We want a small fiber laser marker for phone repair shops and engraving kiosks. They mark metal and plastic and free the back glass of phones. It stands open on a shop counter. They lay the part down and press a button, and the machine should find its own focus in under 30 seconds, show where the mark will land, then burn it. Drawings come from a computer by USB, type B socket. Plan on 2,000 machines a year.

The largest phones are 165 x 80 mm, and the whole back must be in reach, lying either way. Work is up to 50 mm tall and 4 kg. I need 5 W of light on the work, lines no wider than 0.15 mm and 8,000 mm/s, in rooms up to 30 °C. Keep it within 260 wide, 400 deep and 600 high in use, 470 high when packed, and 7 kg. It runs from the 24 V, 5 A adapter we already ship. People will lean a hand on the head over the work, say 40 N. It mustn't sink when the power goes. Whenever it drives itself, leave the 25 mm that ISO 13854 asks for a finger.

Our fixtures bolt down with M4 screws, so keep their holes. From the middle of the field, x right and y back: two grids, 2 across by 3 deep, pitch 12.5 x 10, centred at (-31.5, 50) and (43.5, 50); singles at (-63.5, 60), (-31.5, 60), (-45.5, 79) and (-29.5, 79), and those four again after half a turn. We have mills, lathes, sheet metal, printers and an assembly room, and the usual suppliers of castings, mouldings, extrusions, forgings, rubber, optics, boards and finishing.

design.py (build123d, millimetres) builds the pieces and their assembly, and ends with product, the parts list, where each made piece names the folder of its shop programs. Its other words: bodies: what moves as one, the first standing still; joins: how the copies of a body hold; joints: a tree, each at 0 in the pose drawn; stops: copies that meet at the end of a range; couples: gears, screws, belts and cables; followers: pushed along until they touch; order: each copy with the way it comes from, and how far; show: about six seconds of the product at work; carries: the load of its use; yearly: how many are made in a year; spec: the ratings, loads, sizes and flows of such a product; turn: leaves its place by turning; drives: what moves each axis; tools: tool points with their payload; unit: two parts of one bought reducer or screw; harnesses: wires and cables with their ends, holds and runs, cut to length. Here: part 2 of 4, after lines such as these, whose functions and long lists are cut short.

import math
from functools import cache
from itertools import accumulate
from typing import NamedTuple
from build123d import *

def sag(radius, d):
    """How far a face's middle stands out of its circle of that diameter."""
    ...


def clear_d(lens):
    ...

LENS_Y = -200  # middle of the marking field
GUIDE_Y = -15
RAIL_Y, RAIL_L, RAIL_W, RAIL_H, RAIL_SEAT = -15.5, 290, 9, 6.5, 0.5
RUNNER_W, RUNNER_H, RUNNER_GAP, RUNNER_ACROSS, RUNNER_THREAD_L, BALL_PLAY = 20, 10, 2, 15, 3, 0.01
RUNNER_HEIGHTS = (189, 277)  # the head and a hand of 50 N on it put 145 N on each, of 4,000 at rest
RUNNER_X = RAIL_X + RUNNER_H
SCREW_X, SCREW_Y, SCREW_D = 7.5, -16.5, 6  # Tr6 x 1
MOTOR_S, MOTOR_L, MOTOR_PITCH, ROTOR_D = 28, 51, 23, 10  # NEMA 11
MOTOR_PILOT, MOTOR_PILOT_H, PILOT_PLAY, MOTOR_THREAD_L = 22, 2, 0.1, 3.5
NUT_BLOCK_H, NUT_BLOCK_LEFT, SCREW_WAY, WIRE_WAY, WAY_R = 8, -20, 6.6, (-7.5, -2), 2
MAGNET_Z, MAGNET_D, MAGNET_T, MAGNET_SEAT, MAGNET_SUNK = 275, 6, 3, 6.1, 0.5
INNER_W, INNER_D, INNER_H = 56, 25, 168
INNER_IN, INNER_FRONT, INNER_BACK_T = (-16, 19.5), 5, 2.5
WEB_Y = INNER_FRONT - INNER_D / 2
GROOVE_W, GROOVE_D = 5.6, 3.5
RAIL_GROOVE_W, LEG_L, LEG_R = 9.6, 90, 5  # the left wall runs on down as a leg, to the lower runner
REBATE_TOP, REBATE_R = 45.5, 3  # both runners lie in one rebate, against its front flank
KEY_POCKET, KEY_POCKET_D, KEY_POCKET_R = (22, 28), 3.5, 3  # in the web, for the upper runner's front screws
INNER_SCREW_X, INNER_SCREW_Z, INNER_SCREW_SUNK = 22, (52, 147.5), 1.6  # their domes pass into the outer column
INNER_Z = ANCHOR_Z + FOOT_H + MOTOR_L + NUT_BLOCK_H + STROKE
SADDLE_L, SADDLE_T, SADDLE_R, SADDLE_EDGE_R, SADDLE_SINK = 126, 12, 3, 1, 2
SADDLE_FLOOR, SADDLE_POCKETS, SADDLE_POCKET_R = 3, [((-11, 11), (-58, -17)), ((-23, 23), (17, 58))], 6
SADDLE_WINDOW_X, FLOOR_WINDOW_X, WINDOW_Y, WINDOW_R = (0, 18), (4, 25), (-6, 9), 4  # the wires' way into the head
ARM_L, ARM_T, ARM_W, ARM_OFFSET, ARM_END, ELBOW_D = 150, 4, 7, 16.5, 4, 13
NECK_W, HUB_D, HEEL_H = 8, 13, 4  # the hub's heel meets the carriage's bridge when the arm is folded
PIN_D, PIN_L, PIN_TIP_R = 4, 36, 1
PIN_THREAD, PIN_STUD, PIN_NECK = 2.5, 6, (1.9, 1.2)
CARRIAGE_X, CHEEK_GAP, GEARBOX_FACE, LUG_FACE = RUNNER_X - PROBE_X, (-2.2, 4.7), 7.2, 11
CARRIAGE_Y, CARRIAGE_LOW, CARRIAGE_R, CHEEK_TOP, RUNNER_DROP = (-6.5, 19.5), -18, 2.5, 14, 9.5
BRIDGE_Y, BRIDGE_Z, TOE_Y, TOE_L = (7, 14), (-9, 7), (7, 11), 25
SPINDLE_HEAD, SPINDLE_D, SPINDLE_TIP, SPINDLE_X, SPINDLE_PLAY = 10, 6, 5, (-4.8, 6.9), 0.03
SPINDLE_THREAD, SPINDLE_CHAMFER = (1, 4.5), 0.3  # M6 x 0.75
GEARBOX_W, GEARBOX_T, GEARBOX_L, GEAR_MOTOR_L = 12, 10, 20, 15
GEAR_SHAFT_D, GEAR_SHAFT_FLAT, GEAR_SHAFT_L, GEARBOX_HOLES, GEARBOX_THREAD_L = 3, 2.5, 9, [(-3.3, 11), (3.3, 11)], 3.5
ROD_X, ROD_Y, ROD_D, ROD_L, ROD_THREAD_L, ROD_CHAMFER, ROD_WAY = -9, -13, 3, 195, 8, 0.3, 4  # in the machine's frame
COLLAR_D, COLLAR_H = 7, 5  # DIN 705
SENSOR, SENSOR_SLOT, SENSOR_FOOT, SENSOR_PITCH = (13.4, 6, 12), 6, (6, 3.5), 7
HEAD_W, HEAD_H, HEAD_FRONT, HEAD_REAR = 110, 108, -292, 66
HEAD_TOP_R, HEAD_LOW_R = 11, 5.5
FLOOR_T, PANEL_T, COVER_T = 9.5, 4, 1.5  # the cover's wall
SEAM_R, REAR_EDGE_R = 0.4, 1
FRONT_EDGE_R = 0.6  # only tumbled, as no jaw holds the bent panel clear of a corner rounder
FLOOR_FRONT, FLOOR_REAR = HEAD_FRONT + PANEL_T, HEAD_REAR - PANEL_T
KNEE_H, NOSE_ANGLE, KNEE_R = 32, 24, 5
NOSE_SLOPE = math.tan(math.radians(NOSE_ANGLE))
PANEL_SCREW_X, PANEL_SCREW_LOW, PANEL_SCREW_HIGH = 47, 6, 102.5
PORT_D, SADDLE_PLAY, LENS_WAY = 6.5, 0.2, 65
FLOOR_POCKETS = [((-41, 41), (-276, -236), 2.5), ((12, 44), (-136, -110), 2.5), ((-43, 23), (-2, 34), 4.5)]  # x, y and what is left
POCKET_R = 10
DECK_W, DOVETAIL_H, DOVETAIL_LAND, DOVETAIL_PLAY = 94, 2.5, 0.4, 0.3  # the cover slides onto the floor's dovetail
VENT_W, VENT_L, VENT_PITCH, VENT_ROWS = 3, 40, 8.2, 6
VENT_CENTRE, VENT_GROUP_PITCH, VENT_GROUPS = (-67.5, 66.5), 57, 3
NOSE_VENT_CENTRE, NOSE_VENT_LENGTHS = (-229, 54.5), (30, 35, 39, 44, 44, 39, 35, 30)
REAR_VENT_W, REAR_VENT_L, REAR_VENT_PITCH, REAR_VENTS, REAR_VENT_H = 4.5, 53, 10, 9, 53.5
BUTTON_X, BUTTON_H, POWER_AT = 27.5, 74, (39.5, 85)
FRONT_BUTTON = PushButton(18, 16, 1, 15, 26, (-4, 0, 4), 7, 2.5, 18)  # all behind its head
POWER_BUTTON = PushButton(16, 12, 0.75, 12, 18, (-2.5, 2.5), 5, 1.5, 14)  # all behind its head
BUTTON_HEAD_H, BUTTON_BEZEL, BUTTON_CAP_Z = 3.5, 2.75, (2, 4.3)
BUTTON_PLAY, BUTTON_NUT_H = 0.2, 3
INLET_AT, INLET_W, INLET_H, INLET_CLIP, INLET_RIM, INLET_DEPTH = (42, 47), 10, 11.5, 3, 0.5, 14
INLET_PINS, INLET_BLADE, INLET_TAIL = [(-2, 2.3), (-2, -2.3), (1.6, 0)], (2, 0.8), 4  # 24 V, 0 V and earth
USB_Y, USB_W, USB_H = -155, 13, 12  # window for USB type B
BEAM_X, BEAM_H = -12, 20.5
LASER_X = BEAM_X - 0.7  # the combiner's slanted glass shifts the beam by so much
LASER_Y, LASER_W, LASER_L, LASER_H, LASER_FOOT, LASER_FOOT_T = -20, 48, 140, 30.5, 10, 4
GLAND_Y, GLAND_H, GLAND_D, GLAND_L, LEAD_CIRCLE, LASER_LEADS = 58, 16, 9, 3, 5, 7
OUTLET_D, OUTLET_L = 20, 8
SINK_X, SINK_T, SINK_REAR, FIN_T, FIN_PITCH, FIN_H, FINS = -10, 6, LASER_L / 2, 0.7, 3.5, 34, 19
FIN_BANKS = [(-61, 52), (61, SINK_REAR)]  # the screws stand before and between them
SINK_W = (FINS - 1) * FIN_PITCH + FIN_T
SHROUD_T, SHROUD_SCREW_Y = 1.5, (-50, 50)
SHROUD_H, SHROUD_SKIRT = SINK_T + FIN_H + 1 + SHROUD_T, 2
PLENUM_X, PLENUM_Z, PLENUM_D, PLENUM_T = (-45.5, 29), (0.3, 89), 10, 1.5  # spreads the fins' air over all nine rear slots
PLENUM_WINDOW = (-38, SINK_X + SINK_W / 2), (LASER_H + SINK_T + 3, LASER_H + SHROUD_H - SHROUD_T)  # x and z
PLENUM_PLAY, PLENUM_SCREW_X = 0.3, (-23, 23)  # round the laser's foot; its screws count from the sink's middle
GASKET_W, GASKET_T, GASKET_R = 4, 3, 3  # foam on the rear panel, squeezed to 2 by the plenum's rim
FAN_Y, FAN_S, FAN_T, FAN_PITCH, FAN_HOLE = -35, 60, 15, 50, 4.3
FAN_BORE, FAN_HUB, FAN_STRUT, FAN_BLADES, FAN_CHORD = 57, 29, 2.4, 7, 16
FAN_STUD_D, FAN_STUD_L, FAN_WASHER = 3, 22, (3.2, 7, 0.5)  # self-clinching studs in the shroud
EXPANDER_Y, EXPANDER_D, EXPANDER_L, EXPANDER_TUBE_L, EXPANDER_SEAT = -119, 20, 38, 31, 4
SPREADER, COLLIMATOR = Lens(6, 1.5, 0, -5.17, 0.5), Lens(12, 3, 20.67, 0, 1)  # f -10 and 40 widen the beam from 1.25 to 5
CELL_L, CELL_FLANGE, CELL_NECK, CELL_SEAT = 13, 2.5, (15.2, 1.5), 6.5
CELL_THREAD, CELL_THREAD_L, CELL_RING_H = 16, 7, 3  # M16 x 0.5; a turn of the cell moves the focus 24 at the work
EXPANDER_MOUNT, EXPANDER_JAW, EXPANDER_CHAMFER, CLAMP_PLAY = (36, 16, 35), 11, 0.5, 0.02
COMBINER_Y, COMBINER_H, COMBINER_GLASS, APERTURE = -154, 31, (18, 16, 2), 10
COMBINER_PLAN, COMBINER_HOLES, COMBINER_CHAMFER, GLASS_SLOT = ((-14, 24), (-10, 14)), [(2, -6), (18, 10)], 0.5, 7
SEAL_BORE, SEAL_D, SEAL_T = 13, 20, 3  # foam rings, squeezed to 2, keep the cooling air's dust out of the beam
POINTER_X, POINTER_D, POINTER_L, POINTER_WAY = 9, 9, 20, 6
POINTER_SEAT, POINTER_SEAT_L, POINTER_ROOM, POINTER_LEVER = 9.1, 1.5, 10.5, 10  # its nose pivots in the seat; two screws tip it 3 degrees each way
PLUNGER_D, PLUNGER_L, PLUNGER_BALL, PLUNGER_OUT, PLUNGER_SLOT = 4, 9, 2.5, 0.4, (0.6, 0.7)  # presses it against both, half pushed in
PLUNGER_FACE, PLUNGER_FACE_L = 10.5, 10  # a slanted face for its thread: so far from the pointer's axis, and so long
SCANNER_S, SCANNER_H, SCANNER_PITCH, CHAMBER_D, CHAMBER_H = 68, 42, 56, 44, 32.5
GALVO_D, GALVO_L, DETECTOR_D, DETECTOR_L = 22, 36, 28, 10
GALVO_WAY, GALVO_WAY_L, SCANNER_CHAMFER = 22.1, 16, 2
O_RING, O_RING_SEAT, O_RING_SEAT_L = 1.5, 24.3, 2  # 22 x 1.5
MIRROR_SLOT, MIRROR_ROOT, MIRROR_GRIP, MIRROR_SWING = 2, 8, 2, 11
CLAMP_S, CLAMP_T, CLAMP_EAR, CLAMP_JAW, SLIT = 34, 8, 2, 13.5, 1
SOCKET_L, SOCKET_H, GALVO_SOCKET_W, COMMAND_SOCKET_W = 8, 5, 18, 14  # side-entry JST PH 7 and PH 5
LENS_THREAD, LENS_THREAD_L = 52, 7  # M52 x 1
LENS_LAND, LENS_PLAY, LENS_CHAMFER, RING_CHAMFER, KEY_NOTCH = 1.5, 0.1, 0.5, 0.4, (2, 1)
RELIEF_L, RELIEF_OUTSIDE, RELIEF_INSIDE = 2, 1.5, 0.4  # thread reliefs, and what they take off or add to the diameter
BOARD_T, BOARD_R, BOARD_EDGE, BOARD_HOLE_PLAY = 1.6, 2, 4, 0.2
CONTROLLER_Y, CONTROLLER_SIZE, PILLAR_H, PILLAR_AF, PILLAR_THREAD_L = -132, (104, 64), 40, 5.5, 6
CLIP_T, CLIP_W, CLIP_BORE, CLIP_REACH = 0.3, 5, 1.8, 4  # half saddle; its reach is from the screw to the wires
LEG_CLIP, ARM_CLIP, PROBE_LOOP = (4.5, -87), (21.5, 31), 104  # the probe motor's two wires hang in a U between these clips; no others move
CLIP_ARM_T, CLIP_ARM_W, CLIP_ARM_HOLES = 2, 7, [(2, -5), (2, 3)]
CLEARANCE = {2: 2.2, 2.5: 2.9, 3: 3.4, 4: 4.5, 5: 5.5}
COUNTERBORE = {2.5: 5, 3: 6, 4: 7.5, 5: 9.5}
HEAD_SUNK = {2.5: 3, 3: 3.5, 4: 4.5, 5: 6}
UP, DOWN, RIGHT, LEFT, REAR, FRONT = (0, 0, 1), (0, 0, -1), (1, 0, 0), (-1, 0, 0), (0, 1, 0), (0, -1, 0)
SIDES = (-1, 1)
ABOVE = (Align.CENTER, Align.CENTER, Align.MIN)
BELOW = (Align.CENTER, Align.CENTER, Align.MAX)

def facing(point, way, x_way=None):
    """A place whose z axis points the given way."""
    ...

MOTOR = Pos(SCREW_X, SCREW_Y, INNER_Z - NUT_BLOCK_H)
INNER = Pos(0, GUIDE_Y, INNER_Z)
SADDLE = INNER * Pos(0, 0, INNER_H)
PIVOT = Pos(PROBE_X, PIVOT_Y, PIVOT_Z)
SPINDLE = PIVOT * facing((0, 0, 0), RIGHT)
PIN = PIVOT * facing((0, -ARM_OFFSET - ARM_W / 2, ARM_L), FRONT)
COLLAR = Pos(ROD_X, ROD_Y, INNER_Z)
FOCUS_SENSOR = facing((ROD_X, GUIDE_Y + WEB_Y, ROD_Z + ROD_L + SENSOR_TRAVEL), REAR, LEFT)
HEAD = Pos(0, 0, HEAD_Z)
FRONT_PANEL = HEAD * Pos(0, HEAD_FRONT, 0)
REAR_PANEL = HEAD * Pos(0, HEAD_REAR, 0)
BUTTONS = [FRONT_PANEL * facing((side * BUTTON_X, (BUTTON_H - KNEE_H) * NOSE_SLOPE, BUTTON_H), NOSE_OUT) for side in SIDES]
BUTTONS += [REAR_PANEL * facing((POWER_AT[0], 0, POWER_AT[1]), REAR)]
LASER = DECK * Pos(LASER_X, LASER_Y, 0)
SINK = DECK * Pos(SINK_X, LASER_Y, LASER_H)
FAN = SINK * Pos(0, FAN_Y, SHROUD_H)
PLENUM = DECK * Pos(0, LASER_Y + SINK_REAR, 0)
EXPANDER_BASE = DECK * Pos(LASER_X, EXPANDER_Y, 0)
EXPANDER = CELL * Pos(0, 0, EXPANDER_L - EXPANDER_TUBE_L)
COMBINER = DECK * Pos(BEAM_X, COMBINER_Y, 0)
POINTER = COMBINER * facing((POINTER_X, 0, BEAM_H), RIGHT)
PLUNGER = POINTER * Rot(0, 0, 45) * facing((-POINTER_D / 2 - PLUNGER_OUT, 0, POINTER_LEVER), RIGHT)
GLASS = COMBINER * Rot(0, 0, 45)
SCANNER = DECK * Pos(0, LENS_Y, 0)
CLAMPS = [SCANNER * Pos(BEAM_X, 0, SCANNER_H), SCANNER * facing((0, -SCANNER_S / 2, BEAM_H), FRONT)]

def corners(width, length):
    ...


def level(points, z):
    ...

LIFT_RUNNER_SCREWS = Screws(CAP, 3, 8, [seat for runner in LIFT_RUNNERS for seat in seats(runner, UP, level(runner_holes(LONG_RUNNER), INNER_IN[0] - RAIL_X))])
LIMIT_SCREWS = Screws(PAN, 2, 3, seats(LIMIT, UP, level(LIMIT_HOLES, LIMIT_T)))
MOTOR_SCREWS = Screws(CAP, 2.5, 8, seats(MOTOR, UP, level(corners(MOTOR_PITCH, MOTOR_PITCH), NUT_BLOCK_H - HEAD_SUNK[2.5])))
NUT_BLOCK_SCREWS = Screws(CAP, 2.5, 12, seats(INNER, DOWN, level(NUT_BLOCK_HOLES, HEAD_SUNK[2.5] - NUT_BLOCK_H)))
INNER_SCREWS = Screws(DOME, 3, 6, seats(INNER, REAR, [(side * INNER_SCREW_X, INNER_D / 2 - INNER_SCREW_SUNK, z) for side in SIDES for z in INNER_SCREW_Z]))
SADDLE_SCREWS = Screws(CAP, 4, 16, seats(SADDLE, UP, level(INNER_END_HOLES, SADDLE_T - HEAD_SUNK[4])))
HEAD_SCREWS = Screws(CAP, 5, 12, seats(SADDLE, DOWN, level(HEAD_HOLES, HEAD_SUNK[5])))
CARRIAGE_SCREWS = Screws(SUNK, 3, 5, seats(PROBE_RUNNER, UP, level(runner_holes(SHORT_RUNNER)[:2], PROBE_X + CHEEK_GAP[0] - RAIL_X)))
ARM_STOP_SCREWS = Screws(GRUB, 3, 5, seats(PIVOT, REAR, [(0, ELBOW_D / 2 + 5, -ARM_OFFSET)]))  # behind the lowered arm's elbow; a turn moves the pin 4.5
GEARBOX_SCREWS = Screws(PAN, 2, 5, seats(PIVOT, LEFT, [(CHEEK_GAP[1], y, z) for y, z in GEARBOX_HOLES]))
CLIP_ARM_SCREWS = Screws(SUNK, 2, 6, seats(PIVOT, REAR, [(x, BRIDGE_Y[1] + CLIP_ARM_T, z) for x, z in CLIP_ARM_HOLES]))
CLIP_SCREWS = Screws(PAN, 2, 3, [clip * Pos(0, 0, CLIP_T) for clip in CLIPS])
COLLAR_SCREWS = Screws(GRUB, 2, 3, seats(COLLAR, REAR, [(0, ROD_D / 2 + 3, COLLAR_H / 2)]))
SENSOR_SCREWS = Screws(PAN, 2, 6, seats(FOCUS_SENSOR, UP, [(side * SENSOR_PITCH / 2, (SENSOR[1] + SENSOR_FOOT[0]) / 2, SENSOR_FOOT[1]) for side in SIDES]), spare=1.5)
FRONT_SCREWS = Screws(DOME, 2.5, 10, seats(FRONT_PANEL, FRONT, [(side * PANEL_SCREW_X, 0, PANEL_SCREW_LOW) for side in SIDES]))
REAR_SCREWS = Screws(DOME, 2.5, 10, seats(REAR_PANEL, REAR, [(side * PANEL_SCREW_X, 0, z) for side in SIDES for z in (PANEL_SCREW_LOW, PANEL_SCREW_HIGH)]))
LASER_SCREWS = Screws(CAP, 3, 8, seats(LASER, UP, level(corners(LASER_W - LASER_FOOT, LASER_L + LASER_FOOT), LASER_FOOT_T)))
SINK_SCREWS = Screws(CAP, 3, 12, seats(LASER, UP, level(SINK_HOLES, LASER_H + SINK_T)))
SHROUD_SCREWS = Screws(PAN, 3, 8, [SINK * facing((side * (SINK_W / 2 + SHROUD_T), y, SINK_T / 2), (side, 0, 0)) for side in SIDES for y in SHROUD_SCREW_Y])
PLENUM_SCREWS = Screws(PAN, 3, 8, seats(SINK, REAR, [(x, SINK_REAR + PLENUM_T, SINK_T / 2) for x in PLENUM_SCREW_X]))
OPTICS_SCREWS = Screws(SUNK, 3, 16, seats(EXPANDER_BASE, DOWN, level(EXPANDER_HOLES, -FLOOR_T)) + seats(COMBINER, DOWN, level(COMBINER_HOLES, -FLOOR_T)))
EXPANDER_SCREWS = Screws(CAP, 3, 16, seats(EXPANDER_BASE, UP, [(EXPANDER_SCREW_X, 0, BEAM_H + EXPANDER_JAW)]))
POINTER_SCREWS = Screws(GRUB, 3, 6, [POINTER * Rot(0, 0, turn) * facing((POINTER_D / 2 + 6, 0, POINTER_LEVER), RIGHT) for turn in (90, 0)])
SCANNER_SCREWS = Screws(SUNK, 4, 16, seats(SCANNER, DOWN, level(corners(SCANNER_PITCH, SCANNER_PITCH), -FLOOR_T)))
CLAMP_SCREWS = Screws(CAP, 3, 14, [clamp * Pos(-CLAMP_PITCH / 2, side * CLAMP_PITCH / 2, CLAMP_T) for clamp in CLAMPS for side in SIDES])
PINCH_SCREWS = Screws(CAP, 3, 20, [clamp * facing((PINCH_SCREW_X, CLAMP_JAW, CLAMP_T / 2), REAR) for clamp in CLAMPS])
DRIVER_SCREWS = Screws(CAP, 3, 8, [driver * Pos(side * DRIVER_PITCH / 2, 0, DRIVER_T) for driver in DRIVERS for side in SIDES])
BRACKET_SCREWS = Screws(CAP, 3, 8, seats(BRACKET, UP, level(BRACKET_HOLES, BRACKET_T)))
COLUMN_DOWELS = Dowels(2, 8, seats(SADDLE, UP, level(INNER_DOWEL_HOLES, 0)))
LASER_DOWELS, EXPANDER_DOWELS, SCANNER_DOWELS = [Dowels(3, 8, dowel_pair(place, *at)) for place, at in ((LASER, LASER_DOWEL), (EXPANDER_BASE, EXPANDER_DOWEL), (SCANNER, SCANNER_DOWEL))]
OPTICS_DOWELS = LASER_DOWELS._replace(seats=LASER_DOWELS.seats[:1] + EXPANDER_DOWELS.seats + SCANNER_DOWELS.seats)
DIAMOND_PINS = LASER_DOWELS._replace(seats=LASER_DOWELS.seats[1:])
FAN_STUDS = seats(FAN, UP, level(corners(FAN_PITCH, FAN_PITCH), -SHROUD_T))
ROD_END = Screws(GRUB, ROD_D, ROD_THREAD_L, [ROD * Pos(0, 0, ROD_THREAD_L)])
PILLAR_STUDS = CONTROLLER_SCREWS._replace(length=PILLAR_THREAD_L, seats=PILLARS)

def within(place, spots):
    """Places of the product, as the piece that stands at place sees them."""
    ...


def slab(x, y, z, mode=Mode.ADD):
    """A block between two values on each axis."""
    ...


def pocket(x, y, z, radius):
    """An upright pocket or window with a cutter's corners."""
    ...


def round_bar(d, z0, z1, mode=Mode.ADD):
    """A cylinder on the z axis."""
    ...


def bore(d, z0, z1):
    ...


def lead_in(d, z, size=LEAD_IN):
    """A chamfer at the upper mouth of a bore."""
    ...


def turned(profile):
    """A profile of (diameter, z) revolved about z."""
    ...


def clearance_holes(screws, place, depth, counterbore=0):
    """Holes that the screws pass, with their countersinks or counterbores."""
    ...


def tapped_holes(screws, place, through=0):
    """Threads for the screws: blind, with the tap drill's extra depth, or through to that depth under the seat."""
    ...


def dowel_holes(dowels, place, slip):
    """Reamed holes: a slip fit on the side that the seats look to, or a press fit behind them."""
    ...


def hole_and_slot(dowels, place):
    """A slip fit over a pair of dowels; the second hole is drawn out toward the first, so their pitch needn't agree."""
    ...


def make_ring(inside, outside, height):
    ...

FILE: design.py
# ---- Inner column
def make_inner_column():
    rail_y, side = RAIL_Y - GUIDE_Y, INNER_W / 2
    with BuildPart() as column:
        with BuildSketch(Plane.XY.offset(-LEG_L)) as section:
            with Locations((0, -INNER_D / 2)):
                Rectangle(INNER_W, INNER_D - INNER_BACK_T, align=(Align.CENTER, Align.MIN))
            fillet(section.vertices().group_by(Axis.Y)[0], 0.5)
            for centre, width in (((side, 0), GROOVE_W), ((-side, rail_y), RAIL_GROOVE_W)):
                with Locations(centre):
                    Rectangle(2 * GROOVE_D, width, mode=Mode.SUBTRACT)
        extrude(amount=LEG_L + INNER_H)
        pocket(INNER_IN, (WEB_Y, INNER_D), (-LEG_L, INNER_H), 0.4)
        with BuildSketch(Plane.XZ), Locations((INNER_IN[0], 0)):  # all beside the leg
            RectangleRounded(2 * INNER_W, 2 * LEG_L, LEG_R, align=(Align.MIN, Align.MAX))
        extrude(amount=INNER_D, both=True, mode=Mode.SUBTRACT)
        with BuildSketch(Plane.YZ.offset(-side)), Locations((rail_y - RUNNER_W / 2, REBATE_TOP)):  # the runners' rebate
            RectangleRounded(2 * RUNNER_W, 2 * LEG_L, REBATE_R, align=(Align.MIN, Align.MAX))
        extrude(amount=side + RUNNER_X, mode=Mode.SUBTRACT)
        with BuildSketch(Plane.XZ.offset(-WEB_Y)), Locations((INNER_IN[0], RUNNER_HEIGHTS[1] - INNER_Z)):
            RectangleRounded(*KEY_POCKET, KEY_POCKET_R, align=(Align.MIN, Align.CENTER))
        extrude(amount=KEY_POCKET_D, both=True, mode=Mode.SUBTRACT)
        clearance_holes(LIFT_RUNNER_SCREWS, INNER, INNER_IN[0] - RUNNER_X)
        for screws in (NUT_BLOCK_SCREWS, SADDLE_SCREWS, INNER_SCREWS, SENSOR_SCREWS, LIMIT_SCREWS):
            tapped_holes(screws, INNER)
        tapped_holes(CLIP_SCREWS, INNER, through=CLIP_T + INNER_IN[0] - RUNNER_X)
        dowel_holes(COLUMN_DOWELS, INNER, slip=False)
    return column.part


def make_inner_back():
    with BuildPart() as back:
        with BuildSketch(Plane.XZ.offset(-INNER_D / 2)):
            Rectangle(INNER_W, INNER_H, align=(Align.CENTER, Align.MIN))
        extrude(amount=INNER_BACK_T)
        clearance_holes(INNER_SCREWS, INNER, INNER_BACK_T, counterbore=INNER_SCREW_SUNK)
    return back.part


def make_nut_block():
    """The inner column stands on it, and the stepper hangs under it."""
    sunk, notch = HEAD_SUNK[MOTOR_SCREWS.d], COUNTERBORE[MOTOR_SCREWS.d]
    with BuildPart() as block:
        slab((NUT_BLOCK_LEFT, INNER_W / 2), [SCREW_Y - GUIDE_Y + side * MOTOR_S / 2 for side in SIDES], (-NUT_BLOCK_H, 0))
        pocket((-INNER_W, WIRE_WAY[0]), (-INNER_D, WIRE_WAY[1]), (-NUT_BLOCK_H, 0), WAY_R)  # wide enough for the motors' plugs
        pocket((-INNER_W, INNER_IN[0] + WAY_R), (-INNER_D, INNER_D / 2 - INNER_BACK_T), (-NUT_BLOCK_H, 0), WAY_R)  # leaves a lug that squares the block on the leg's back
        with BuildSketch(), Locations((INNER_W / 2, 0)):  # the groove ends round, clear of the strip
            SlotCenterToCenter(2 * GROOVE_D, GROOVE_W)
        extrude(amount=-NUT_BLOCK_H, mode=Mode.SUBTRACT)
        with BuildSketch(), Locations((SCREW_X, SCREW_Y - GUIDE_Y)), GridLocations(MOTOR_PITCH, MOTOR_S, 2, 2):  # for the heads of the motor's screws
            SlotCenterToCenter(MOTOR_S - MOTOR_PITCH, notch, rotation=90)
        extrude(amount=-sunk, mode=Mode.SUBTRACT)
        with within(INNER, [MOTOR]):
            Hole(SCREW_WAY / 2)
            bore(MOTOR_PILOT + PILOT_PLAY, 0, MOTOR_PILOT_H + PILOT_PLAY)  # NEMA 11 pilot
            with Locations(Rot(180, 0, 0)):
                lead_in(MOTOR_PILOT + PILOT_PLAY, 0)
        with within(INNER, [COLLAR]):
            Hole(ROD_WAY / 2)
            lead_in(ROD_WAY, 0)
        clearance_holes(MOTOR_SCREWS, INNER, NUT_BLOCK_H)
        clearance_holes(NUT_BLOCK_SCREWS, INNER, NUT_BLOCK_H, counterbore=NUT_BLOCK_H)
    return block.part


def make_saddle():
    with BuildPart() as saddle:
        with BuildSketch():
            RectangleRounded(INNER_W, SADDLE_L, SADDLE_R)
        extrude(amount=SADDLE_T)
        fillet(saddle.edges().group_by(Axis.Z)[0], SADDLE_EDGE_R)
        pocket(SADDLE_WINDOW_X, WINDOW_Y, (0, SADDLE_T), WINDOW_R)
        for x, y in SADDLE_POCKETS:
            pocket(x, y, (SADDLE_FLOOR, SADDLE_T), SADDLE_POCKET_R)
        hole_and_slot(COLUMN_DOWELS, SADDLE)
        clearance_holes(SADDLE_SCREWS, SADDLE, SADDLE_T, counterbore=SADDLE_T)
        clearance_holes(HEAD_SCREWS, SADDLE, SADDLE_T, counterbore=SADDLE_T)
    return saddle.part


def make_magnet():
    with BuildPart() as magnet:
        round_bar(MAGNET_D, 0, MAGNET_T)
        chamfer(magnet.edges().filter_by(GeomType.CIRCLE), 0.15)
    return magnet.part


# ---- Focus probe
def make_probe_carriage():
    """Two cheeks carry the arm's spindle; the bridge behind them takes the rod, and its toe the arm's stop screw."""
    (front, rear), (low, top), half = CARRIAGE_Y, BRIDGE_Z, GEARBOX_W / 2
    toe = [(y, -TOE_L) for y in TOE_Y]
    with BuildPart() as carriage:
        with BuildSketch(Plane.YZ.offset(CARRIAGE_X)):
            Polygon((front, top), (front, CARRIAGE_LOW), *toe, (rear, CARRIAGE_LOW), (rear, low), (BRIDGE_Y[1], top), align=None)
        extrude(amount=CHEEK_GAP[0] - CARRIAGE_X)
        with BuildSketch(Plane.YZ.offset(CARRIAGE_X)) as body:
            hollow = [(TOE_Y[0], -half), (TOE_Y[1], low), (half, top)]
            Polygon((front, CHEEK_TOP), (front, -half), hollow[0], *toe, hollow[1], (BRIDGE_Y[1], low), (BRIDGE_Y[1], top), hollow[2], (half, CHEEK_TOP), align=None)
            fillet([body.vertices().sort_by_distance(corner)[0] for corner in hollow], CARRIAGE_R)
        extrude(amount=GEARBOX_FACE - CARRIAGE_X)
        slab((GEARBOX_FACE, LUG_FACE), BRIDGE_Y, BRIDGE_Z)
        slab(CHEEK_GAP, (front, BRIDGE_Y[0]), (-TOE_L, CHEEK_TOP), Mode.SUBTRACT)
        slab((CARRIAGE_X, 0), (front, BRIDGE_Y[0]), (top, CHEEK_TOP), Mode.SUBTRACT)  # the driver's way to the motor's screws
        with within(PIVOT, [SPINDLE]):
            bore(SPINDLE_HEAD, CARRIAGE_X, 0)
            bore(SPINDLE_TIP, 0, GEARBOX_FACE)
        tapped_holes(ROD_END, PIVOT)
        tapped_holes(CLIP_ARM_SCREWS, PIVOT)
        tapped_holes(ARM_STOP_SCREWS, PIVOT, through=ARM_STOP_SCREWS.length)
        clearance_holes(GEARBOX_SCREWS, PIVOT, GEARBOX_FACE - CHEEK_GAP[1])
        clearance_holes(CARRIAGE_SCREWS, PIVOT, CHEEK_GAP[0] - CARRIAGE_X)
    return carriage.part


def make_clip_arm():
    """Carries the moving end of the probe motor's wires over to the right, inside the column."""
    with BuildPart() as arm:
        with BuildSketch(Plane.XZ.offset(-BRIDGE_Y[1])):
            path = [*CLIP_ARM_HOLES, ARM_CLIP, (ARM_CLIP[0] + CLIP_REACH, ARM_CLIP[1])]
            for start, finish in zip(path, path[1:]):
                SlotCenterPoint((Vector(start) + Vector(finish)) / 2, finish, CLIP_ARM_W)
        extrude(amount=-CLIP_ARM_T)
        clearance_holes(CLIP_ARM_SCREWS, PIVOT, CLIP_ARM_T)
        tapped_holes(CLIP_SCREWS, PIVOT, through=CLIP_T + CLIP_ARM_T)
    return arm.part


def make_wire_clip():
    low, arch = CLIP_T / 2, (CLIP_BORE + CLIP_T) / 2
    rise, fall = CLIP_REACH - arch, CLIP_REACH + arch
    with BuildPart() as clip:
        with BuildSketch(Plane.XZ):
            with BuildLine():
                FilletPolyline((-CLIP_W / 2, low), (rise, low), (rise, CLIP_BORE / 2), radius=1.5 * CLIP_T)
                JernArc((rise, CLIP_BORE / 2), (0, 1), arch, -180)
                Line((fall, CLIP_BORE / 2), (fall, CLIP_T))
            trace(line_width=CLIP_T)
        extrude(amount=CLIP_W / 2, both=True)
        bore(CLEARANCE[CLIP_SCREWS.d], 0, CLIP_T)
    return clip.part


def make_probe_motor():
    top = GEARBOX_L - GEARBOX_W / 2
    middle = GEARBOX_FACE + GEARBOX_T / 2
    with BuildPart() as motor:
        with Locations((middle, 0, top)):
            Box(GEARBOX_T, GEARBOX_W, GEARBOX_L, align=BELOW)
        with BuildSketch(Plane.XY.offset(top)):  # the flat-sided can
            with Locations((middle, 0)):
                Circle(GEARBOX_W / 2 - 0.1)
                Rectangle(GEARBOX_T - 0.2, GEARBOX_W, mode=Mode.INTERSECT)
        extrude(amount=GEAR_MOTOR_L)
        with Locations(*[(middle, side * 4, top + GEAR_MOTOR_L) for side in SIDES]):  # solder tags
            Box(1.5, 0.3, 2, align=ABOVE)
        with Locations(Plane.YZ.offset(GEARBOX_FACE)):
            bore(GEAR_SHAFT_D + 0.06, 0, GEARBOX_T - 1)
            with Locations(*GEARBOX_HOLES):
                bore(GEARBOX_SCREWS.d, 0, GEARBOX_THREAD_L)
    return motor.part


def shaft_section(play):
    """The gear motor's shaft with its flat, grown by the play."""
    with BuildSketch() as section:
        Circle((GEAR_SHAFT_D + play) / 2)
        with Locations((0, GEAR_SHAFT_FLAT - (GEAR_SHAFT_D - play) / 2)):
            Rectangle(2 * GEAR_SHAFT_D, GEAR_SHAFT_D, align=(Align.CENTER, Align.MIN), mode=Mode.SUBTRACT)
    return section.sketch


def make_probe_motor_shaft():
    with BuildPart() as shaft:
        round_bar(GEAR_SHAFT_D, 0, GEARBOX_T - 1.1)
        extrude(shaft_section(0), -GEAR_SHAFT_L)
    return shaft.part


def make_probe_spindle():
    left, right = SPINDLE_X
    with BuildPart() as spindle:
        round_bar(SPINDLE_HEAD - SPINDLE_PLAY, left, -ARM_T / 2)
        for d, shoulder in ((SPINDLE_D, SPINDLE_THREAD[1]), (SPINDLE_TIP, right)):
            round_bar(d - SPINDLE_PLAY, left, shoulder)
            chamfer(spindle.edges().sort_by(Axis.Z)[-1], SPINDLE_CHAMFER)
        extrude(shaft_section(SPINDLE_PLAY), right - left, both=True, mode=Mode.SUBTRACT)
    return spindle.part


def make_disc_spring(outside, inside, thickness, height):
    """At its free height."""
    with BuildPart() as spring:
        turned([(outside, 0), (outside, thickness), (inside, height), (inside, height - thickness)])
    return spring.part


def make_probe_arm():
    with BuildPart() as arm:
        with BuildSketch(Plane.YZ):
            with Locations((-ARM_OFFSET, 0)):
                Rectangle(ARM_W, ARM_L + ARM_END, align=(Align.CENTER, Align.MIN))
                Circle(ELBOW_D / 2)
                Rectangle(ARM_OFFSET, NECK_W, align=(Align.MIN, Align.CENTER))
            Circle(HUB_D / 2)
            with Locations((0, HUB_D / 2)):
                Rectangle(BRIDGE_Y[0], HEEL_H, align=(Align.MIN, Align.MAX))
            Circle(SPINDLE_D / 2, mode=Mode.SUBTRACT)
        extrude(amount=ARM_T / 2, both=True)
        with within(PIVOT, [PIN]):
            bore(PIN_THREAD, -ARM_W, 0)
    return arm.part


def make_probe_pin():
    neck_d, neck_l = PIN_NECK
    with BuildPart() as pin:
        turned([(0, -PIN_STUD), (neck_d, -PIN_STUD), (PIN_THREAD, (PIN_THREAD - neck_d) / 2 - PIN_STUD), (PIN_THREAD, -neck_l),
                (neck_d, -neck_l), (neck_d, 0), (PIN_D, 0), (PIN_D, PIN_L), (0, PIN_L)])
        fillet(pin.edges().filter_by(GeomType.CIRCLE).sort_by(Axis.Z)[-1], PIN_TIP_R)
    return pin.part


def make_probe_rod():
    with BuildPart() as rod:
        round_bar(ROD_D, 0, ROD_L)
        chamfer(rod.edges().filter_by(GeomType.CIRCLE), ROD_CHAMFER)
    return rod.part


def make_probe_collar():
    with BuildPart() as collar:
        round_bar(COLLAR_D, 0, COLLAR_H)
        chamfer(collar.edges().filter_by(GeomType.CIRCLE), ROD_CHAMFER)
        Hole((ROD_D + CLAMP_PLAY) / 2)
        tapped_holes(COLLAR_SCREWS, COLLAR, through=COLLAR_SCREWS.length + ROD_D / 2)
    return collar.part


def make_focus_sensor():
    """A fork with a beam across it; the probe's rod passes right through, touching nothing."""
    width, length, height = SENSOR
    with BuildPart() as sensor:
        Box(*SENSOR, align=ABOVE)
        with Locations((0, 0, height)):
            Box(SENSOR_SLOT, length, SENSOR_SLOT, align=BELOW, mode=Mode.SUBTRACT)
        slab((-width / 2, width / 2), (0, length / 2 + SENSOR_FOOT[0]), (0, SENSOR_FOOT[1]))
        clearance_holes(SENSOR_SCREWS, FOCUS_SENSOR, SENSOR_FOOT[1])
    return sensor.part


# ---- Head shell
def head_section(y, low=0, high=HEAD_H):
    """The head's outline across, at y, between two heights; it extrudes toward the nose."""
    with BuildSketch(Plane.XZ.offset(-y)) as section:
        Rectangle(HEAD_W, HEAD_H, align=(Align.CENTER, Align.MIN))
        fillet(section.vertices().group_by(Axis.Y)[-1], HEAD_TOP_R)
        fillet(section.vertices().group_by(Axis.Y)[0], HEAD_LOW_R)
        with Locations((0, low)):
            Rectangle(2 * HEAD_W, high - low, align=(Align.CENTER, Align.MIN), mode=Mode.INTERSECT)
        if seam := section.vertices().filter_by(lambda corner: math.isclose(corner.Y, FLOOR_T)):
            fillet(seam, SEAM_R)
    return section.sketch


def behind_nose(y, inset):
    """Seen from the side: all that lies more than inset behind the bent nose whose foot stands at y."""
    knee = KNEE_H - inset * math.tan(math.radians(NOSE_ANGLE / 2))
    top, end = HEAD_H + 1, y + HEAD_REAR - HEAD_FRONT
    with BuildSketch(Plane.YZ) as side:
        Polygon((y + inset, -1), (end, -1), (end, top), (y + inset + (top - knee) * NOSE_SLOPE, top), (y + inset, knee), align=None)
        fillet(side.vertices().group_by(Axis.Y)[1], KNEE_R + PANEL_T - inset)
    return side.sketch


def inlet_outline(grow):
    """The inlet's face, with two clipped corners."""
    with BuildSketch() as outline:
        Rectangle(INLET_W + 2 * grow, INLET_H + 2 * grow)
        chamfer(outline.vertices().group_by(Axis.X)[-1], INLET_CLIP + 0.6 * grow)
        fillet(outline.vertices(), 0.6)
    return outline.sketch


def dovetail(half, blunt):
    """Corners of the 45 degree dovetail on top of the floor: half wide at its lip, and blunted so much at its root."""
    root, top = half - DOVETAIL_H + DOVETAIL_LAND + blunt, FLOOR_T + DOVETAIL_H
    side = [(root, z) for z in sorted({FLOOR_T, FLOOR_T + blunt})] + [(half, top - DOVETAIL_LAND), (half, top)]
    return side + [(-x, z) for x, z in reversed(side)]


def make_head_floor():
    recess = INNER_W / 2 + SADDLE_PLAY
    with BuildPart() as floor:
        extrude(head_section(FLOOR_REAR, high=FLOOR_T), FLOOR_REAR - FLOOR_FRONT)
        with BuildSketch(Plane.XZ.offset(-FLOOR_REAR)):
            Polygon(*dovetail(HEAD_W / 2 - COVER_T - DOVETAIL_PLAY, 0), align=None)
            Rectangle(DECK_W, HEAD_H, mode=Mode.SUBTRACT)
        extrude(amount=FLOOR_REAR - FLOOR_FRONT)
        for x, y, left in FLOOR_POCKETS:
            pocket(x, y, (left, FLOOR_T), POCKET_R)
        pocket((-recess, recess), (GUIDE_Y - SADDLE_L / 2 - SADDLE_PLAY, HEAD_REAR), (0, SADDLE_SINK), SADDLE_R)
        pocket(FLOOR_WINDOW_X, [GUIDE_Y + y for y in WINDOW_Y], (0, FLOOR_T), WINDOW_R)
        with Locations((0, LENS_Y)):
            Hole(LENS_WAY / 2)
        for screws in (OPTICS_SCREWS, SCANNER_SCREWS):
            clearance_holes(screws, HEAD, FLOOR_T)
        tapped_holes(HEAD_SCREWS, HEAD, through=2 * FLOOR_T)
        for screws in (LASER_SCREWS, BRACKET_SCREWS, PILLAR_STUDS, FRONT_SCREWS, REAR_SCREWS):
            tapped_holes(screws, HEAD)
        for dowels in (OPTICS_DOWELS, DIAMOND_PINS):
            dowel_holes(dowels, HEAD, slip=False)
    return floor.part


def make_cover():
    length = FLOOR_REAR - FLOOR_FRONT
    with BuildPart() as cover:
        extrude(head_section(FLOOR_REAR, low=FLOOR_T), length)
        with BuildSketch(Plane.XZ.offset(-FLOOR_REAR)) as room:
            with Locations((0, HEAD_H - COVER_T)):
                Rectangle(HEAD_W - 2 * COVER_T, HEAD_H - COVER_T - FLOOR_T - DOVETAIL_H, align=(Align.CENTER, Align.MAX))
            fillet(room.vertices().group_by(Axis.Y)[-1], HEAD_TOP_R - COVER_T)
            Polygon(*dovetail(HEAD_W / 2 - COVER_T, DOVETAIL_LAND), align=None)
            for side in SIDES:  # a rib for the rear screw runs along each upper corner
                with Locations(Pos(side * PANEL_SCREW_X, PANEL_SCREW_HIGH) * Rot(0, 0, 90 - side * 30) * Pos(PORT_D / 2, 0)):
                    SlotCenterToCenter(PORT_D, PORT_D, mode=Mode.SUBTRACT)
        extrude(amount=length, mode=Mode.SUBTRACT)
        extrude(behind_nose(HEAD_FRONT, PANEL_T), HEAD_W, both=True, mode=Mode.INTERSECT)
        with BuildSketch(Plane.YZ):  # vents
            with Locations(VENT_CENTRE), GridLocations(VENT_GROUP_PITCH, VENT_PITCH, VENT_GROUPS, VENT_ROWS):
                SlotOverall(VENT_L, VENT_W)
            for row, slot in enumerate(NOSE_VENT_LENGTHS):
                with Locations(NOSE_VENT_CENTRE), Locations((0, (row - (len(NOSE_VENT_LENGTHS) - 1) / 2) * VENT_PITCH)):
                    SlotOverall(slot, VENT_W)
        extrude(amount=HEAD_W, both=True, mode=Mode.SUBTRACT)
        with BuildSketch(Plane.YZ):
            with Locations((USB_Y, FLOOR_T + PILLAR_H + BOARD_T + USB_H / 2 - 0.5)):
                RectangleRounded(USB_W, USB_H, 1.5)
        extrude(amount=-HEAD_W, mode=Mode.SUBTRACT)
        tapped_holes(REAR_SCREWS, HEAD)
    return cover.part


def make_front_panel():
    with BuildPart() as panel:
        extrude(behind_nose(0, 0), HEAD_W, both=True)
        extrude(behind_nose(0, PANEL_T), HEAD_W, both=True, mode=Mode.SUBTRACT)
        extrude(head_section(0), HEAD_H, both=True, mode=Mode.INTERSECT)  # trimmed flush with cover and floor
        outer = [edge for face in panel.faces() if face.normal_at().Y < -0.5 for edge in face.edges()]
        fillet([edge for edge in outer if outer.count(edge) == 1], FRONT_EDGE_R)
        with within(FRONT_PANEL, BUTTONS[:2]):
            Hole((FRONT_BUTTON.thread + BUTTON_PLAY) / 2, PANEL_T + 1)
        clearance_holes(FRONT_SCREWS, FRONT_PANEL, PANEL_T)
    return panel.part

def make_rear_panel():
    with BuildPart() as panel:
        extrude(head_section(0), PANEL_T)
        fillet(panel.edges().group_by(Axis.Y)[-1], REAR_EDGE_R)
        with BuildSketch(Plane.XZ):
            with Locations((0, REAR_VENT_H)), GridLocations(0, REAR_VENT_PITCH, 1, REAR_VENTS):
                SlotOverall(REAR_VENT_L, REAR_VENT_W)
            with Locations(POWER_AT):
                Circle((POWER_BUTTON.thread + BUTTON_PLAY) / 2)
            opening = inlet_outline(0.1 - INLET_RIM)
            with Locations(INLET_AT):
                add(opening)
        extrude(amount=PANEL_T, mode=Mode.SUBTRACT)
        clearance_holes(REAR_SCREWS, REAR_PANEL, PANEL_T)
    return panel.part


def make_button_body(button):
    head, thread = button.head, button.thread
    with BuildPart() as body:
        turned([(0, -button.depth), (thread - 2, -button.depth), (thread - 2, -button.thread_l), (thread, -button.thread_l),
                (thread, 0), (head, 0), (head, 0.8), (head - 4, BUTTON_HEAD_H), (0, BUTTON_HEAD_H)])
        bore(head - 2 * BUTTON_BEZEL + BUTTON_PLAY, BUTTON_CAP_Z[0] - button.travel, BUTTON_HEAD_H)
        with Locations(*[(x, 0, -button.depth) for x in button.tags]):  # solder tags
            Box(0.5, 2.2, button.tag_l, align=BELOW)
    return body.part


def make_button_cap(button):
    with BuildPart() as cap:
        round_bar(button.head - 2 * BUTTON_BEZEL, *BUTTON_CAP_Z)
        fillet(cap.edges().sort_by(Axis.Z)[-1], 0.5)
    return cap.part


def make_inlet():
    body = INLET_H / 2 - INLET_RIM
    with BuildPart() as inlet:
        extrude(inlet_outline(0), 0.8)
        extrude(inlet_outline(-INLET_RIM), -INLET_DEPTH)
        extrude(inlet_outline(-1.3), 9, both=True, mode=Mode.SUBTRACT)
        with BuildSketch(Plane.YZ):  # two barbs catch behind the panel
            Polygon((body, -PANEL_T), (body, -PANEL_T - 3), (body + 0.5, -PANEL_T), align=None)
            mirror(about=Plane.YZ)
        extrude(amount=-3)
        with Locations(*level(INLET_PINS, -0.5)):
            Box(*INLET_BLADE, INLET_DEPTH + INLET_TAIL - 0.5, align=BELOW)
    return inlet.part


# ---- Laser and cooling
def make_laser_source():
    with BuildPart() as laser:
        Box(LASER_W, LASER_L, LASER_H, align=ABOVE)
        fillet(laser.edges().filter_by(Axis.Z), 2)
        with BuildSketch():
            RectangleRounded(LASER_W, LASER_L + 2 * LASER_FOOT, 3)
        extrude(amount=LASER_FOOT_T)
        with Locations(facing((0, -LASER_L / 2, BEAM_H), FRONT)):  # output nose with its window
            round_bar(OUTLET_D, 0, OUTLET_L)
            bore(5, OUTLET_L - 2, OUTLET_L)
        with Locations(facing((LASER_W / 2, GLAND_Y, GLAND_H), RIGHT)):  # gland of the diode's, thermistor's and Q-switch's leads
            round_bar(GLAND_D, 0, GLAND_L)
        dowel_holes(LASER_DOWELS, LASER, slip=True)
        clearance_holes(LASER_SCREWS, LASER, LASER_FOOT_T)
        tapped_holes(SINK_SCREWS, LASER)
    return laser.part


def make_heat_sink():
    with BuildPart() as sink:
        slab((-SINK_W / 2, SINK_W / 2), (-LASER_L / 2, SINK_REAR), (0, SINK_T))
        for bank in FIN_BANKS:
            with GridLocations(FIN_PITCH, 0, FINS, 1):
                slab((-FIN_T / 2, FIN_T / 2), bank, (SINK_T, SINK_T + FIN_H))
        clearance_holes(SINK_SCREWS, SINK, SINK_T)
        for screws in (SHROUD_SCREWS, PLENUM_SCREWS):
            tapped_holes(screws, SINK)
    return sink.part


def bent_strip(plane, path, thickness):
    """Sheet seen on its edge: path is its middle line, and each bend has an inner radius of one thickness."""
    with BuildSketch(plane) as section:
        with BuildLine():
            FilletPolyline(*path, radius=1.5 * thickness)
        trace(line_width=thickness)
    return section.sketch


def make_shroud():
    half, top = (SINK_W + SHROUD_T) / 2, SHROUD_H - SHROUD_T / 2
    front, rear, flat = -LASER_L / 2 + SHROUD_T, SINK_REAR, SINK_W / 2 - SHROUD_T
    bend = 1.5 * SHROUD_T
    with BuildPart() as shroud:
        extrude(bent_strip(Plane.XZ.offset(-rear), [(-half, -SHROUD_SKIRT), (-half, top), (half, top), (half, -SHROUD_SKIRT)], SHROUD_T), rear - front, dir=FRONT)
        edge = Plane.YZ.offset(-flat)
        extrude(bent_strip(edge, [(0, top), (front - bend, top), (front - bend, SINK_T / 2)], SHROUD_T), 2 * flat, dir=RIGHT)  # shuts the fins' front
        with within(SINK, [FAN]):
            bore(FAN_BORE, -SHROUD_T, 0)
        with within(SINK, FAN_STUDS):
            bore(FAN_STUD_D, 0, SHROUD_T)
        clearance_holes(SHROUD_SCREWS, SINK, SHROUD_T)
    return shroud.part


def plenum_rim():
    """The middles of its left, right and upper flanges."""
    return PLENUM_X[0] + PLENUM_T / 2, PLENUM_X[1] - PLENUM_T / 2, PLENUM_Z[1] - PLENUM_T / 2


def make_plenum():
    """A tray between the shroud's end and the rear panel; the floor is its fourth side."""
    (left, right, top), middle, bend = plenum_rim(), PLENUM_T / 2, 1.5 * PLENUM_T
    with BuildPart() as plenum:
        sides = [(left, PLENUM_D), (left, middle), (right, middle), (right, PLENUM_D)]
        extrude(bent_strip(Plane.XY.offset(PLENUM_Z[0]), sides, PLENUM_T), top - bend - PLENUM_Z[0], dir=UP)
        extrude(bent_strip(Plane.YZ.offset(left + bend), [(middle, top / 2), (middle, top), (PLENUM_D, top)], PLENUM_T), right - left - 2 * bend, dir=RIGHT)
        slab(PLENUM_WINDOW[0], (0, PLENUM_T), PLENUM_WINDOW[1], Mode.SUBTRACT)
        slab([LASER_X + side * (LASER_W / 2 + PLENUM_PLAY) for side in SIDES], (0, PLENUM_T), (0, LASER_FOOT_T + PLENUM_PLAY), Mode.SUBTRACT)
        clearance_holes(PLENUM_SCREWS, PLENUM, PLENUM_T)
    return plenum.part


def make_plenum_gasket():
    left, right, top = plenum_rim()
    with BuildPart() as gasket:
        with BuildSketch():
            with BuildLine():
                FilletPolyline((left, 0), (left, top), (right, top), (right, 0), radius=GASKET_R)
            trace(line_width=GASKET_W)
        extrude(amount=GASKET_T, dir=UP)
    return gasket.part


def make_fan_frame():
    with BuildPart() as frame:
        with BuildSketch():
            RectangleRounded(FAN_S, FAN_S, 4)
            Circle(FAN_BORE / 2, mode=Mode.SUBTRACT)
        extrude(amount=FAN_T)
        with Locations(*corners(FAN_PITCH, FAN_PITCH)):
            Hole(FAN_HOLE / 2)
        round_bar(FAN_HUB, 0, FAN_STRUT)
        with PolarLocations((FAN_BORE + FAN_HUB) / 4, 3, start_angle=-90):
            Box((FAN_BORE - FAN_HUB) / 2 + 1, 3.8, FAN_STRUT, align=ABOVE)
    return frame.part


def make_fan_rotor():
    low, high, tip = FAN_STRUT + 0.4, FAN_T - 0.5, FAN_BORE / 2 - 1.5
    with BuildPart() as rotor:
        round_bar(FAN_HUB, low, high)
        fillet(rotor.edges().sort_by(Axis.Z)[-1], 1)
        with PolarLocations(FAN_HUB / 2 - 3, FAN_BLADES), Locations(Pos(0, 0, (low + high) / 2 - 0.3) * Rot(35, 0, 0)):
            Box(tip - FAN_HUB / 2 + 3, FAN_CHORD, 0.8, align=(Align.MIN, Align.CENTER, Align.CENTER))
    return rotor.part


# ---- Beam path
def make_lens(lens):
    """A lens on its lower seat. A hollow face ends in a flat land, and a bulging one runs to the rim."""
    low, rim = -sag(lens.below, clear_d(lens)), []
    with BuildPart() as glass:
        with BuildSketch(Plane.XZ):
            with BuildLine():
                for middle, radius, inward in ((low, lens.below, 1), (low + lens.thickness, lens.above, -1)):
                    curved = lens.d if radius > 0 else clear_d(lens) if radius else 0
                    edge = middle + inward * sag(radius, curved)
                    rim.append((lens.d / 2, edge))
                    if curved:
                        TangentArc((0, middle), (curved / 2, edge), tangent=(1, 0))
                    if curved < lens.d:
                        Line((curved / 2, edge), rim[-1])
                Line(*rim)
                Line((0, low), (0, low + lens.thickness))
            make_face()
        revolve(axis=Axis.Z)
    return glass.part


def make_expander_tube():
    with BuildPart() as tube:
        round_bar(EXPANDER_D - CLAMP_PLAY, 0, EXPANDER_TUBE_L)
        chamfer(tube.edges().filter_by(GeomType.CIRCLE), EXPANDER_CHAMFER)
        Hole(clear_d(SPREADER) / 2)
        bore(SPREADER.d + LENS_PLAY, EXPANDER_TUBE_L - EXPANDER_SEAT, EXPANDER_TUBE_L)
        bore(APERTURE, 0, EXPANDER_TUBE_L - 2 * EXPANDER_SEAT)
        bore(CELL_THREAD, 0, CELL_THREAD_L)
        bore(CELL_THREAD + RELIEF_INSIDE, CELL_THREAD_L, CELL_THREAD_L + RELIEF_L)
    return tube.part


def make_focus_cell():
    """Turned on the bench by its knurled flange until the beam leaves parallel."""
    neck_d, neck_l = CELL_NECK
    with BuildPart() as cell:
        round_bar(EXPANDER_D, 0, CELL_FLANGE)
        chamfer(cell.edges().filter_by(GeomType.CIRCLE), EXPANDER_CHAMFER)
        round_bar(neck_d, CELL_FLANGE, CELL_FLANGE + neck_l)
        round_bar(CELL_THREAD, CELL_FLANGE + neck_l, CELL_L)
        chamfer(cell.edges().sort_by(Axis.Z)[-1], EXPANDER_CHAMFER)
        Hole(clear_d(COLLIMATOR) / 2)
        bore(COLLIMATOR.d + LENS_PLAY, 0, CELL_SEAT)
    return cell.part


def make_cell_ring():
    """A knurled ring that locks the focus cell against the tube's face."""
    with BuildPart() as ring:
        round_bar(EXPANDER_D, 0, CELL_RING_H)
        chamfer(ring.edges().filter_by(GeomType.CIRCLE), EXPANDER_CHAMFER)
        Hole(CELL_THREAD / 2)
    return ring.part


def make_expander_mount():
    width, length, _ = EXPANDER_MOUNT
    with BuildPart() as mount:
        Box(*EXPANDER_MOUNT, align=ABOVE)
        with within(EXPANDER_BASE, [EXPANDER]):
            bore(EXPANDER_D, 0, EXPANDER_TUBE_L)
        with Locations(facing((0, 0, BEAM_H), REAR)):
            lead_in(EXPANDER_D, length / 2)
        hole_and_slot(EXPANDER_DOWELS, EXPANDER_BASE)
        slab((0, width), (-length, length), (BEAM_H - SLIT / 2, BEAM_H + SLIT / 2), Mode.SUBTRACT)
        clearance_holes(EXPANDER_SCREWS, EXPANDER_BASE, EXPANDER_JAW, counterbore=EXPANDER_JAW)
        tapped_holes(EXPANDER_SCREWS, EXPANDER_BASE)
        tapped_holes(OPTICS_SCREWS, EXPANDER_BASE)
    return mount.part


def make_combiner_holder():
    width, height, _ = COMBINER_GLASS
    mouth = COMBINER_PLAN[0][1] - POINTER_X
    with BuildPart() as holder:
        slab(*COMBINER_PLAN, (0, COMBINER_H))
        chamfer(holder.edges().filter_by(Axis.Z), COMBINER_CHAMFER)
        with BuildSketch(), within(COMBINER, [GLASS * Pos(0, GLASS_SLOT / 2)]):  # one flank carries the glass, and the floor shuts the slot
            SlotCenterToCenter(width, GLASS_SLOT)
        extrude(amount=BEAM_H + height / 2, mode=Mode.SUBTRACT)
        with Locations(facing((0, 0, BEAM_H), FRONT)):
            Hole(APERTURE / 2)
        with within(COMBINER, [POINTER]):
            bore(POINTER_WAY, -POINTER_X, 0)
            bore(POINTER_SEAT, 0, mouth)
            bore(POINTER_ROOM, POINTER_SEAT_L, mouth)
            lead_in(POINTER_ROOM, mouth)
            with Locations(Rot(0, 0, 45) * Pos(-PLUNGER_FACE, 0, mouth)):
                Box(COMBINER_H, 2 * COMBINER_H, PLUNGER_FACE_L, align=(Align.MAX, Align.CENTER, Align.MAX), mode=Mode.SUBTRACT)
        with within(COMBINER, POINTER_SCREWS.seats):
            bore(POINTER_SCREWS.d, -POINTER_SCREWS.length, POINTER_SCREWS.length)
        with within(COMBINER, [PLUNGER]):
            bore(PLUNGER_D, -PLUNGER_L, PLUNGER_OUT)
        tapped_holes(OPTICS_SCREWS, COMBINER)
    return holder.part


def make_ball_plunger():
    with BuildPart() as plunger:
        round_bar(PLUNGER_D, -PLUNGER_L, 0)
        chamfer(plunger.edges().filter_by(GeomType.CIRCLE), 0.3)
        with Locations((0, 0, PLUNGER_OUT - PLUNGER_BALL / 2)):
            Sphere(PLUNGER_BALL / 2)
        with Locations((0, 0, -PLUNGER_L)):
            Box(2 * PLUNGER_D, *PLUNGER_SLOT, align=ABOVE, mode=Mode.SUBTRACT)
    return plunger.part


def make_beam_seal():
    return make_ring(SEAL_BORE, SEAL_D, SEAL_T)


def make_combiner_glass():
    with BuildPart() as glass:
        Box(*COMBINER_GLASS, align=ABOVE)
    return glass.part


def make_pointer():
    with BuildPart() as pointer:
        round_bar(POINTER_D, 0, POINTER_L)
        chamfer(pointer.edges().filter_by(GeomType.CIRCLE), 0.4)
        bore(3, 0, 1.5)
    return pointer.part


def make_scanner_block():
    with BuildPart() as block:
        Box(SCANNER_S, SCANNER_S, SCANNER_H, align=ABOVE)
        chamfer(block.edges().filter_by(Axis.Z), SCANNER_CHAMFER)
        bore(CHAMBER_D, 0, CHAMBER_H)
        bore(LENS_THREAD, 0, LENS_THREAD_L)  # M52 x 1
        bore(LENS_THREAD + RELIEF_INSIDE, LENS_THREAD_L, LENS_THREAD_L + RELIEF_L)
        with within(SCANNER, CLAMPS):
            bore(GALVO_WAY, -GALVO_WAY_L, 0)
            bore(O_RING_SEAT, -O_RING_SEAT_L, 0)
        hole_and_slot(SCANNER_DOWELS, SCANNER)
        with Locations(facing((BEAM_X, 0, BEAM_H), REAR)):  # the beam comes in here
            bore(APERTURE, 0, SCANNER_S)
        for screws in (SCANNER_SCREWS, CLAMP_SCREWS, DRIVER_SCREWS):
            tapped_holes(screws, SCANNER)
    return block.part


def make_galvo_clamp():
    with BuildPart() as clamp:
        with BuildSketch():
            with Locations((CLAMP_EAR / 2, 0)):
                RectangleRounded(CLAMP_S + CLAMP_EAR, CLAMP_S, 1)
            Circle(GALVO_D / 2, mode=Mode.SUBTRACT)
            Rectangle(CLAMP_S, SLIT, align=(Align.MIN, Align.CENTER), mode=Mode.SUBTRACT)
        extrude(amount=CLAMP_T)
        lead_in(GALVO_D, CLAMP_T)
        clearance_holes(CLAMP_SCREWS, CLAMPS[0], CLAMP_T)
        clearance_holes(PINCH_SCREWS, CLAMPS[0], CLAMP_JAW, counterbore=CLAMP_JAW)
        tapped_holes(PINCH_SCREWS, CLAMPS[0])
    return clamp.part


def make_galvo():
    with BuildPart() as galvo:
        turned([(0, 0), (GALVO_D - 2, 0), (GALVO_D - CLAMP_PLAY, 1), (GALVO_D - CLAMP_PLAY, GALVO_L), (DETECTOR_D, GALVO_L),
                (DETECTOR_D, GALVO_L + DETECTOR_L), (0, GALVO_L + DETECTOR_L)])
        bore(4.06, 0, GALVO_L)
        with Locations((0, DETECTOR_D / 2, GALVO_L + DETECTOR_L / 2)):  # socket for coil and detector
            Box(GALVO_SOCKET_W, SOCKET_L, SOCKET_H)
    return galvo.part


def make_galvo_rotor():
    end = -MIRROR_ROOT - MIRROR_GRIP
    with BuildPart() as rotor:
        turned([(0, end), (6, end), (6, -2), (4, -2), (4, GALVO_L - 0.1), (0, GALVO_L - 0.1)])
        slab((-4, 4), (-MIRROR_SLOT, 0), (end, -MIRROR_ROOT), Mode.SUBTRACT)  # the mirror's face lies on the axis
    return rotor.part


def make_mirror(width, length, thickness):
    with BuildPart() as glass:
        with BuildSketch(Plane.XZ) as outline:
            with Locations((0, -MIRROR_ROOT)):
                Rectangle(width, length, align=(Align.CENTER, Align.MAX))
            chamfer(outline.vertices(), 3)
        extrude(amount=thickness)
    return glass.part
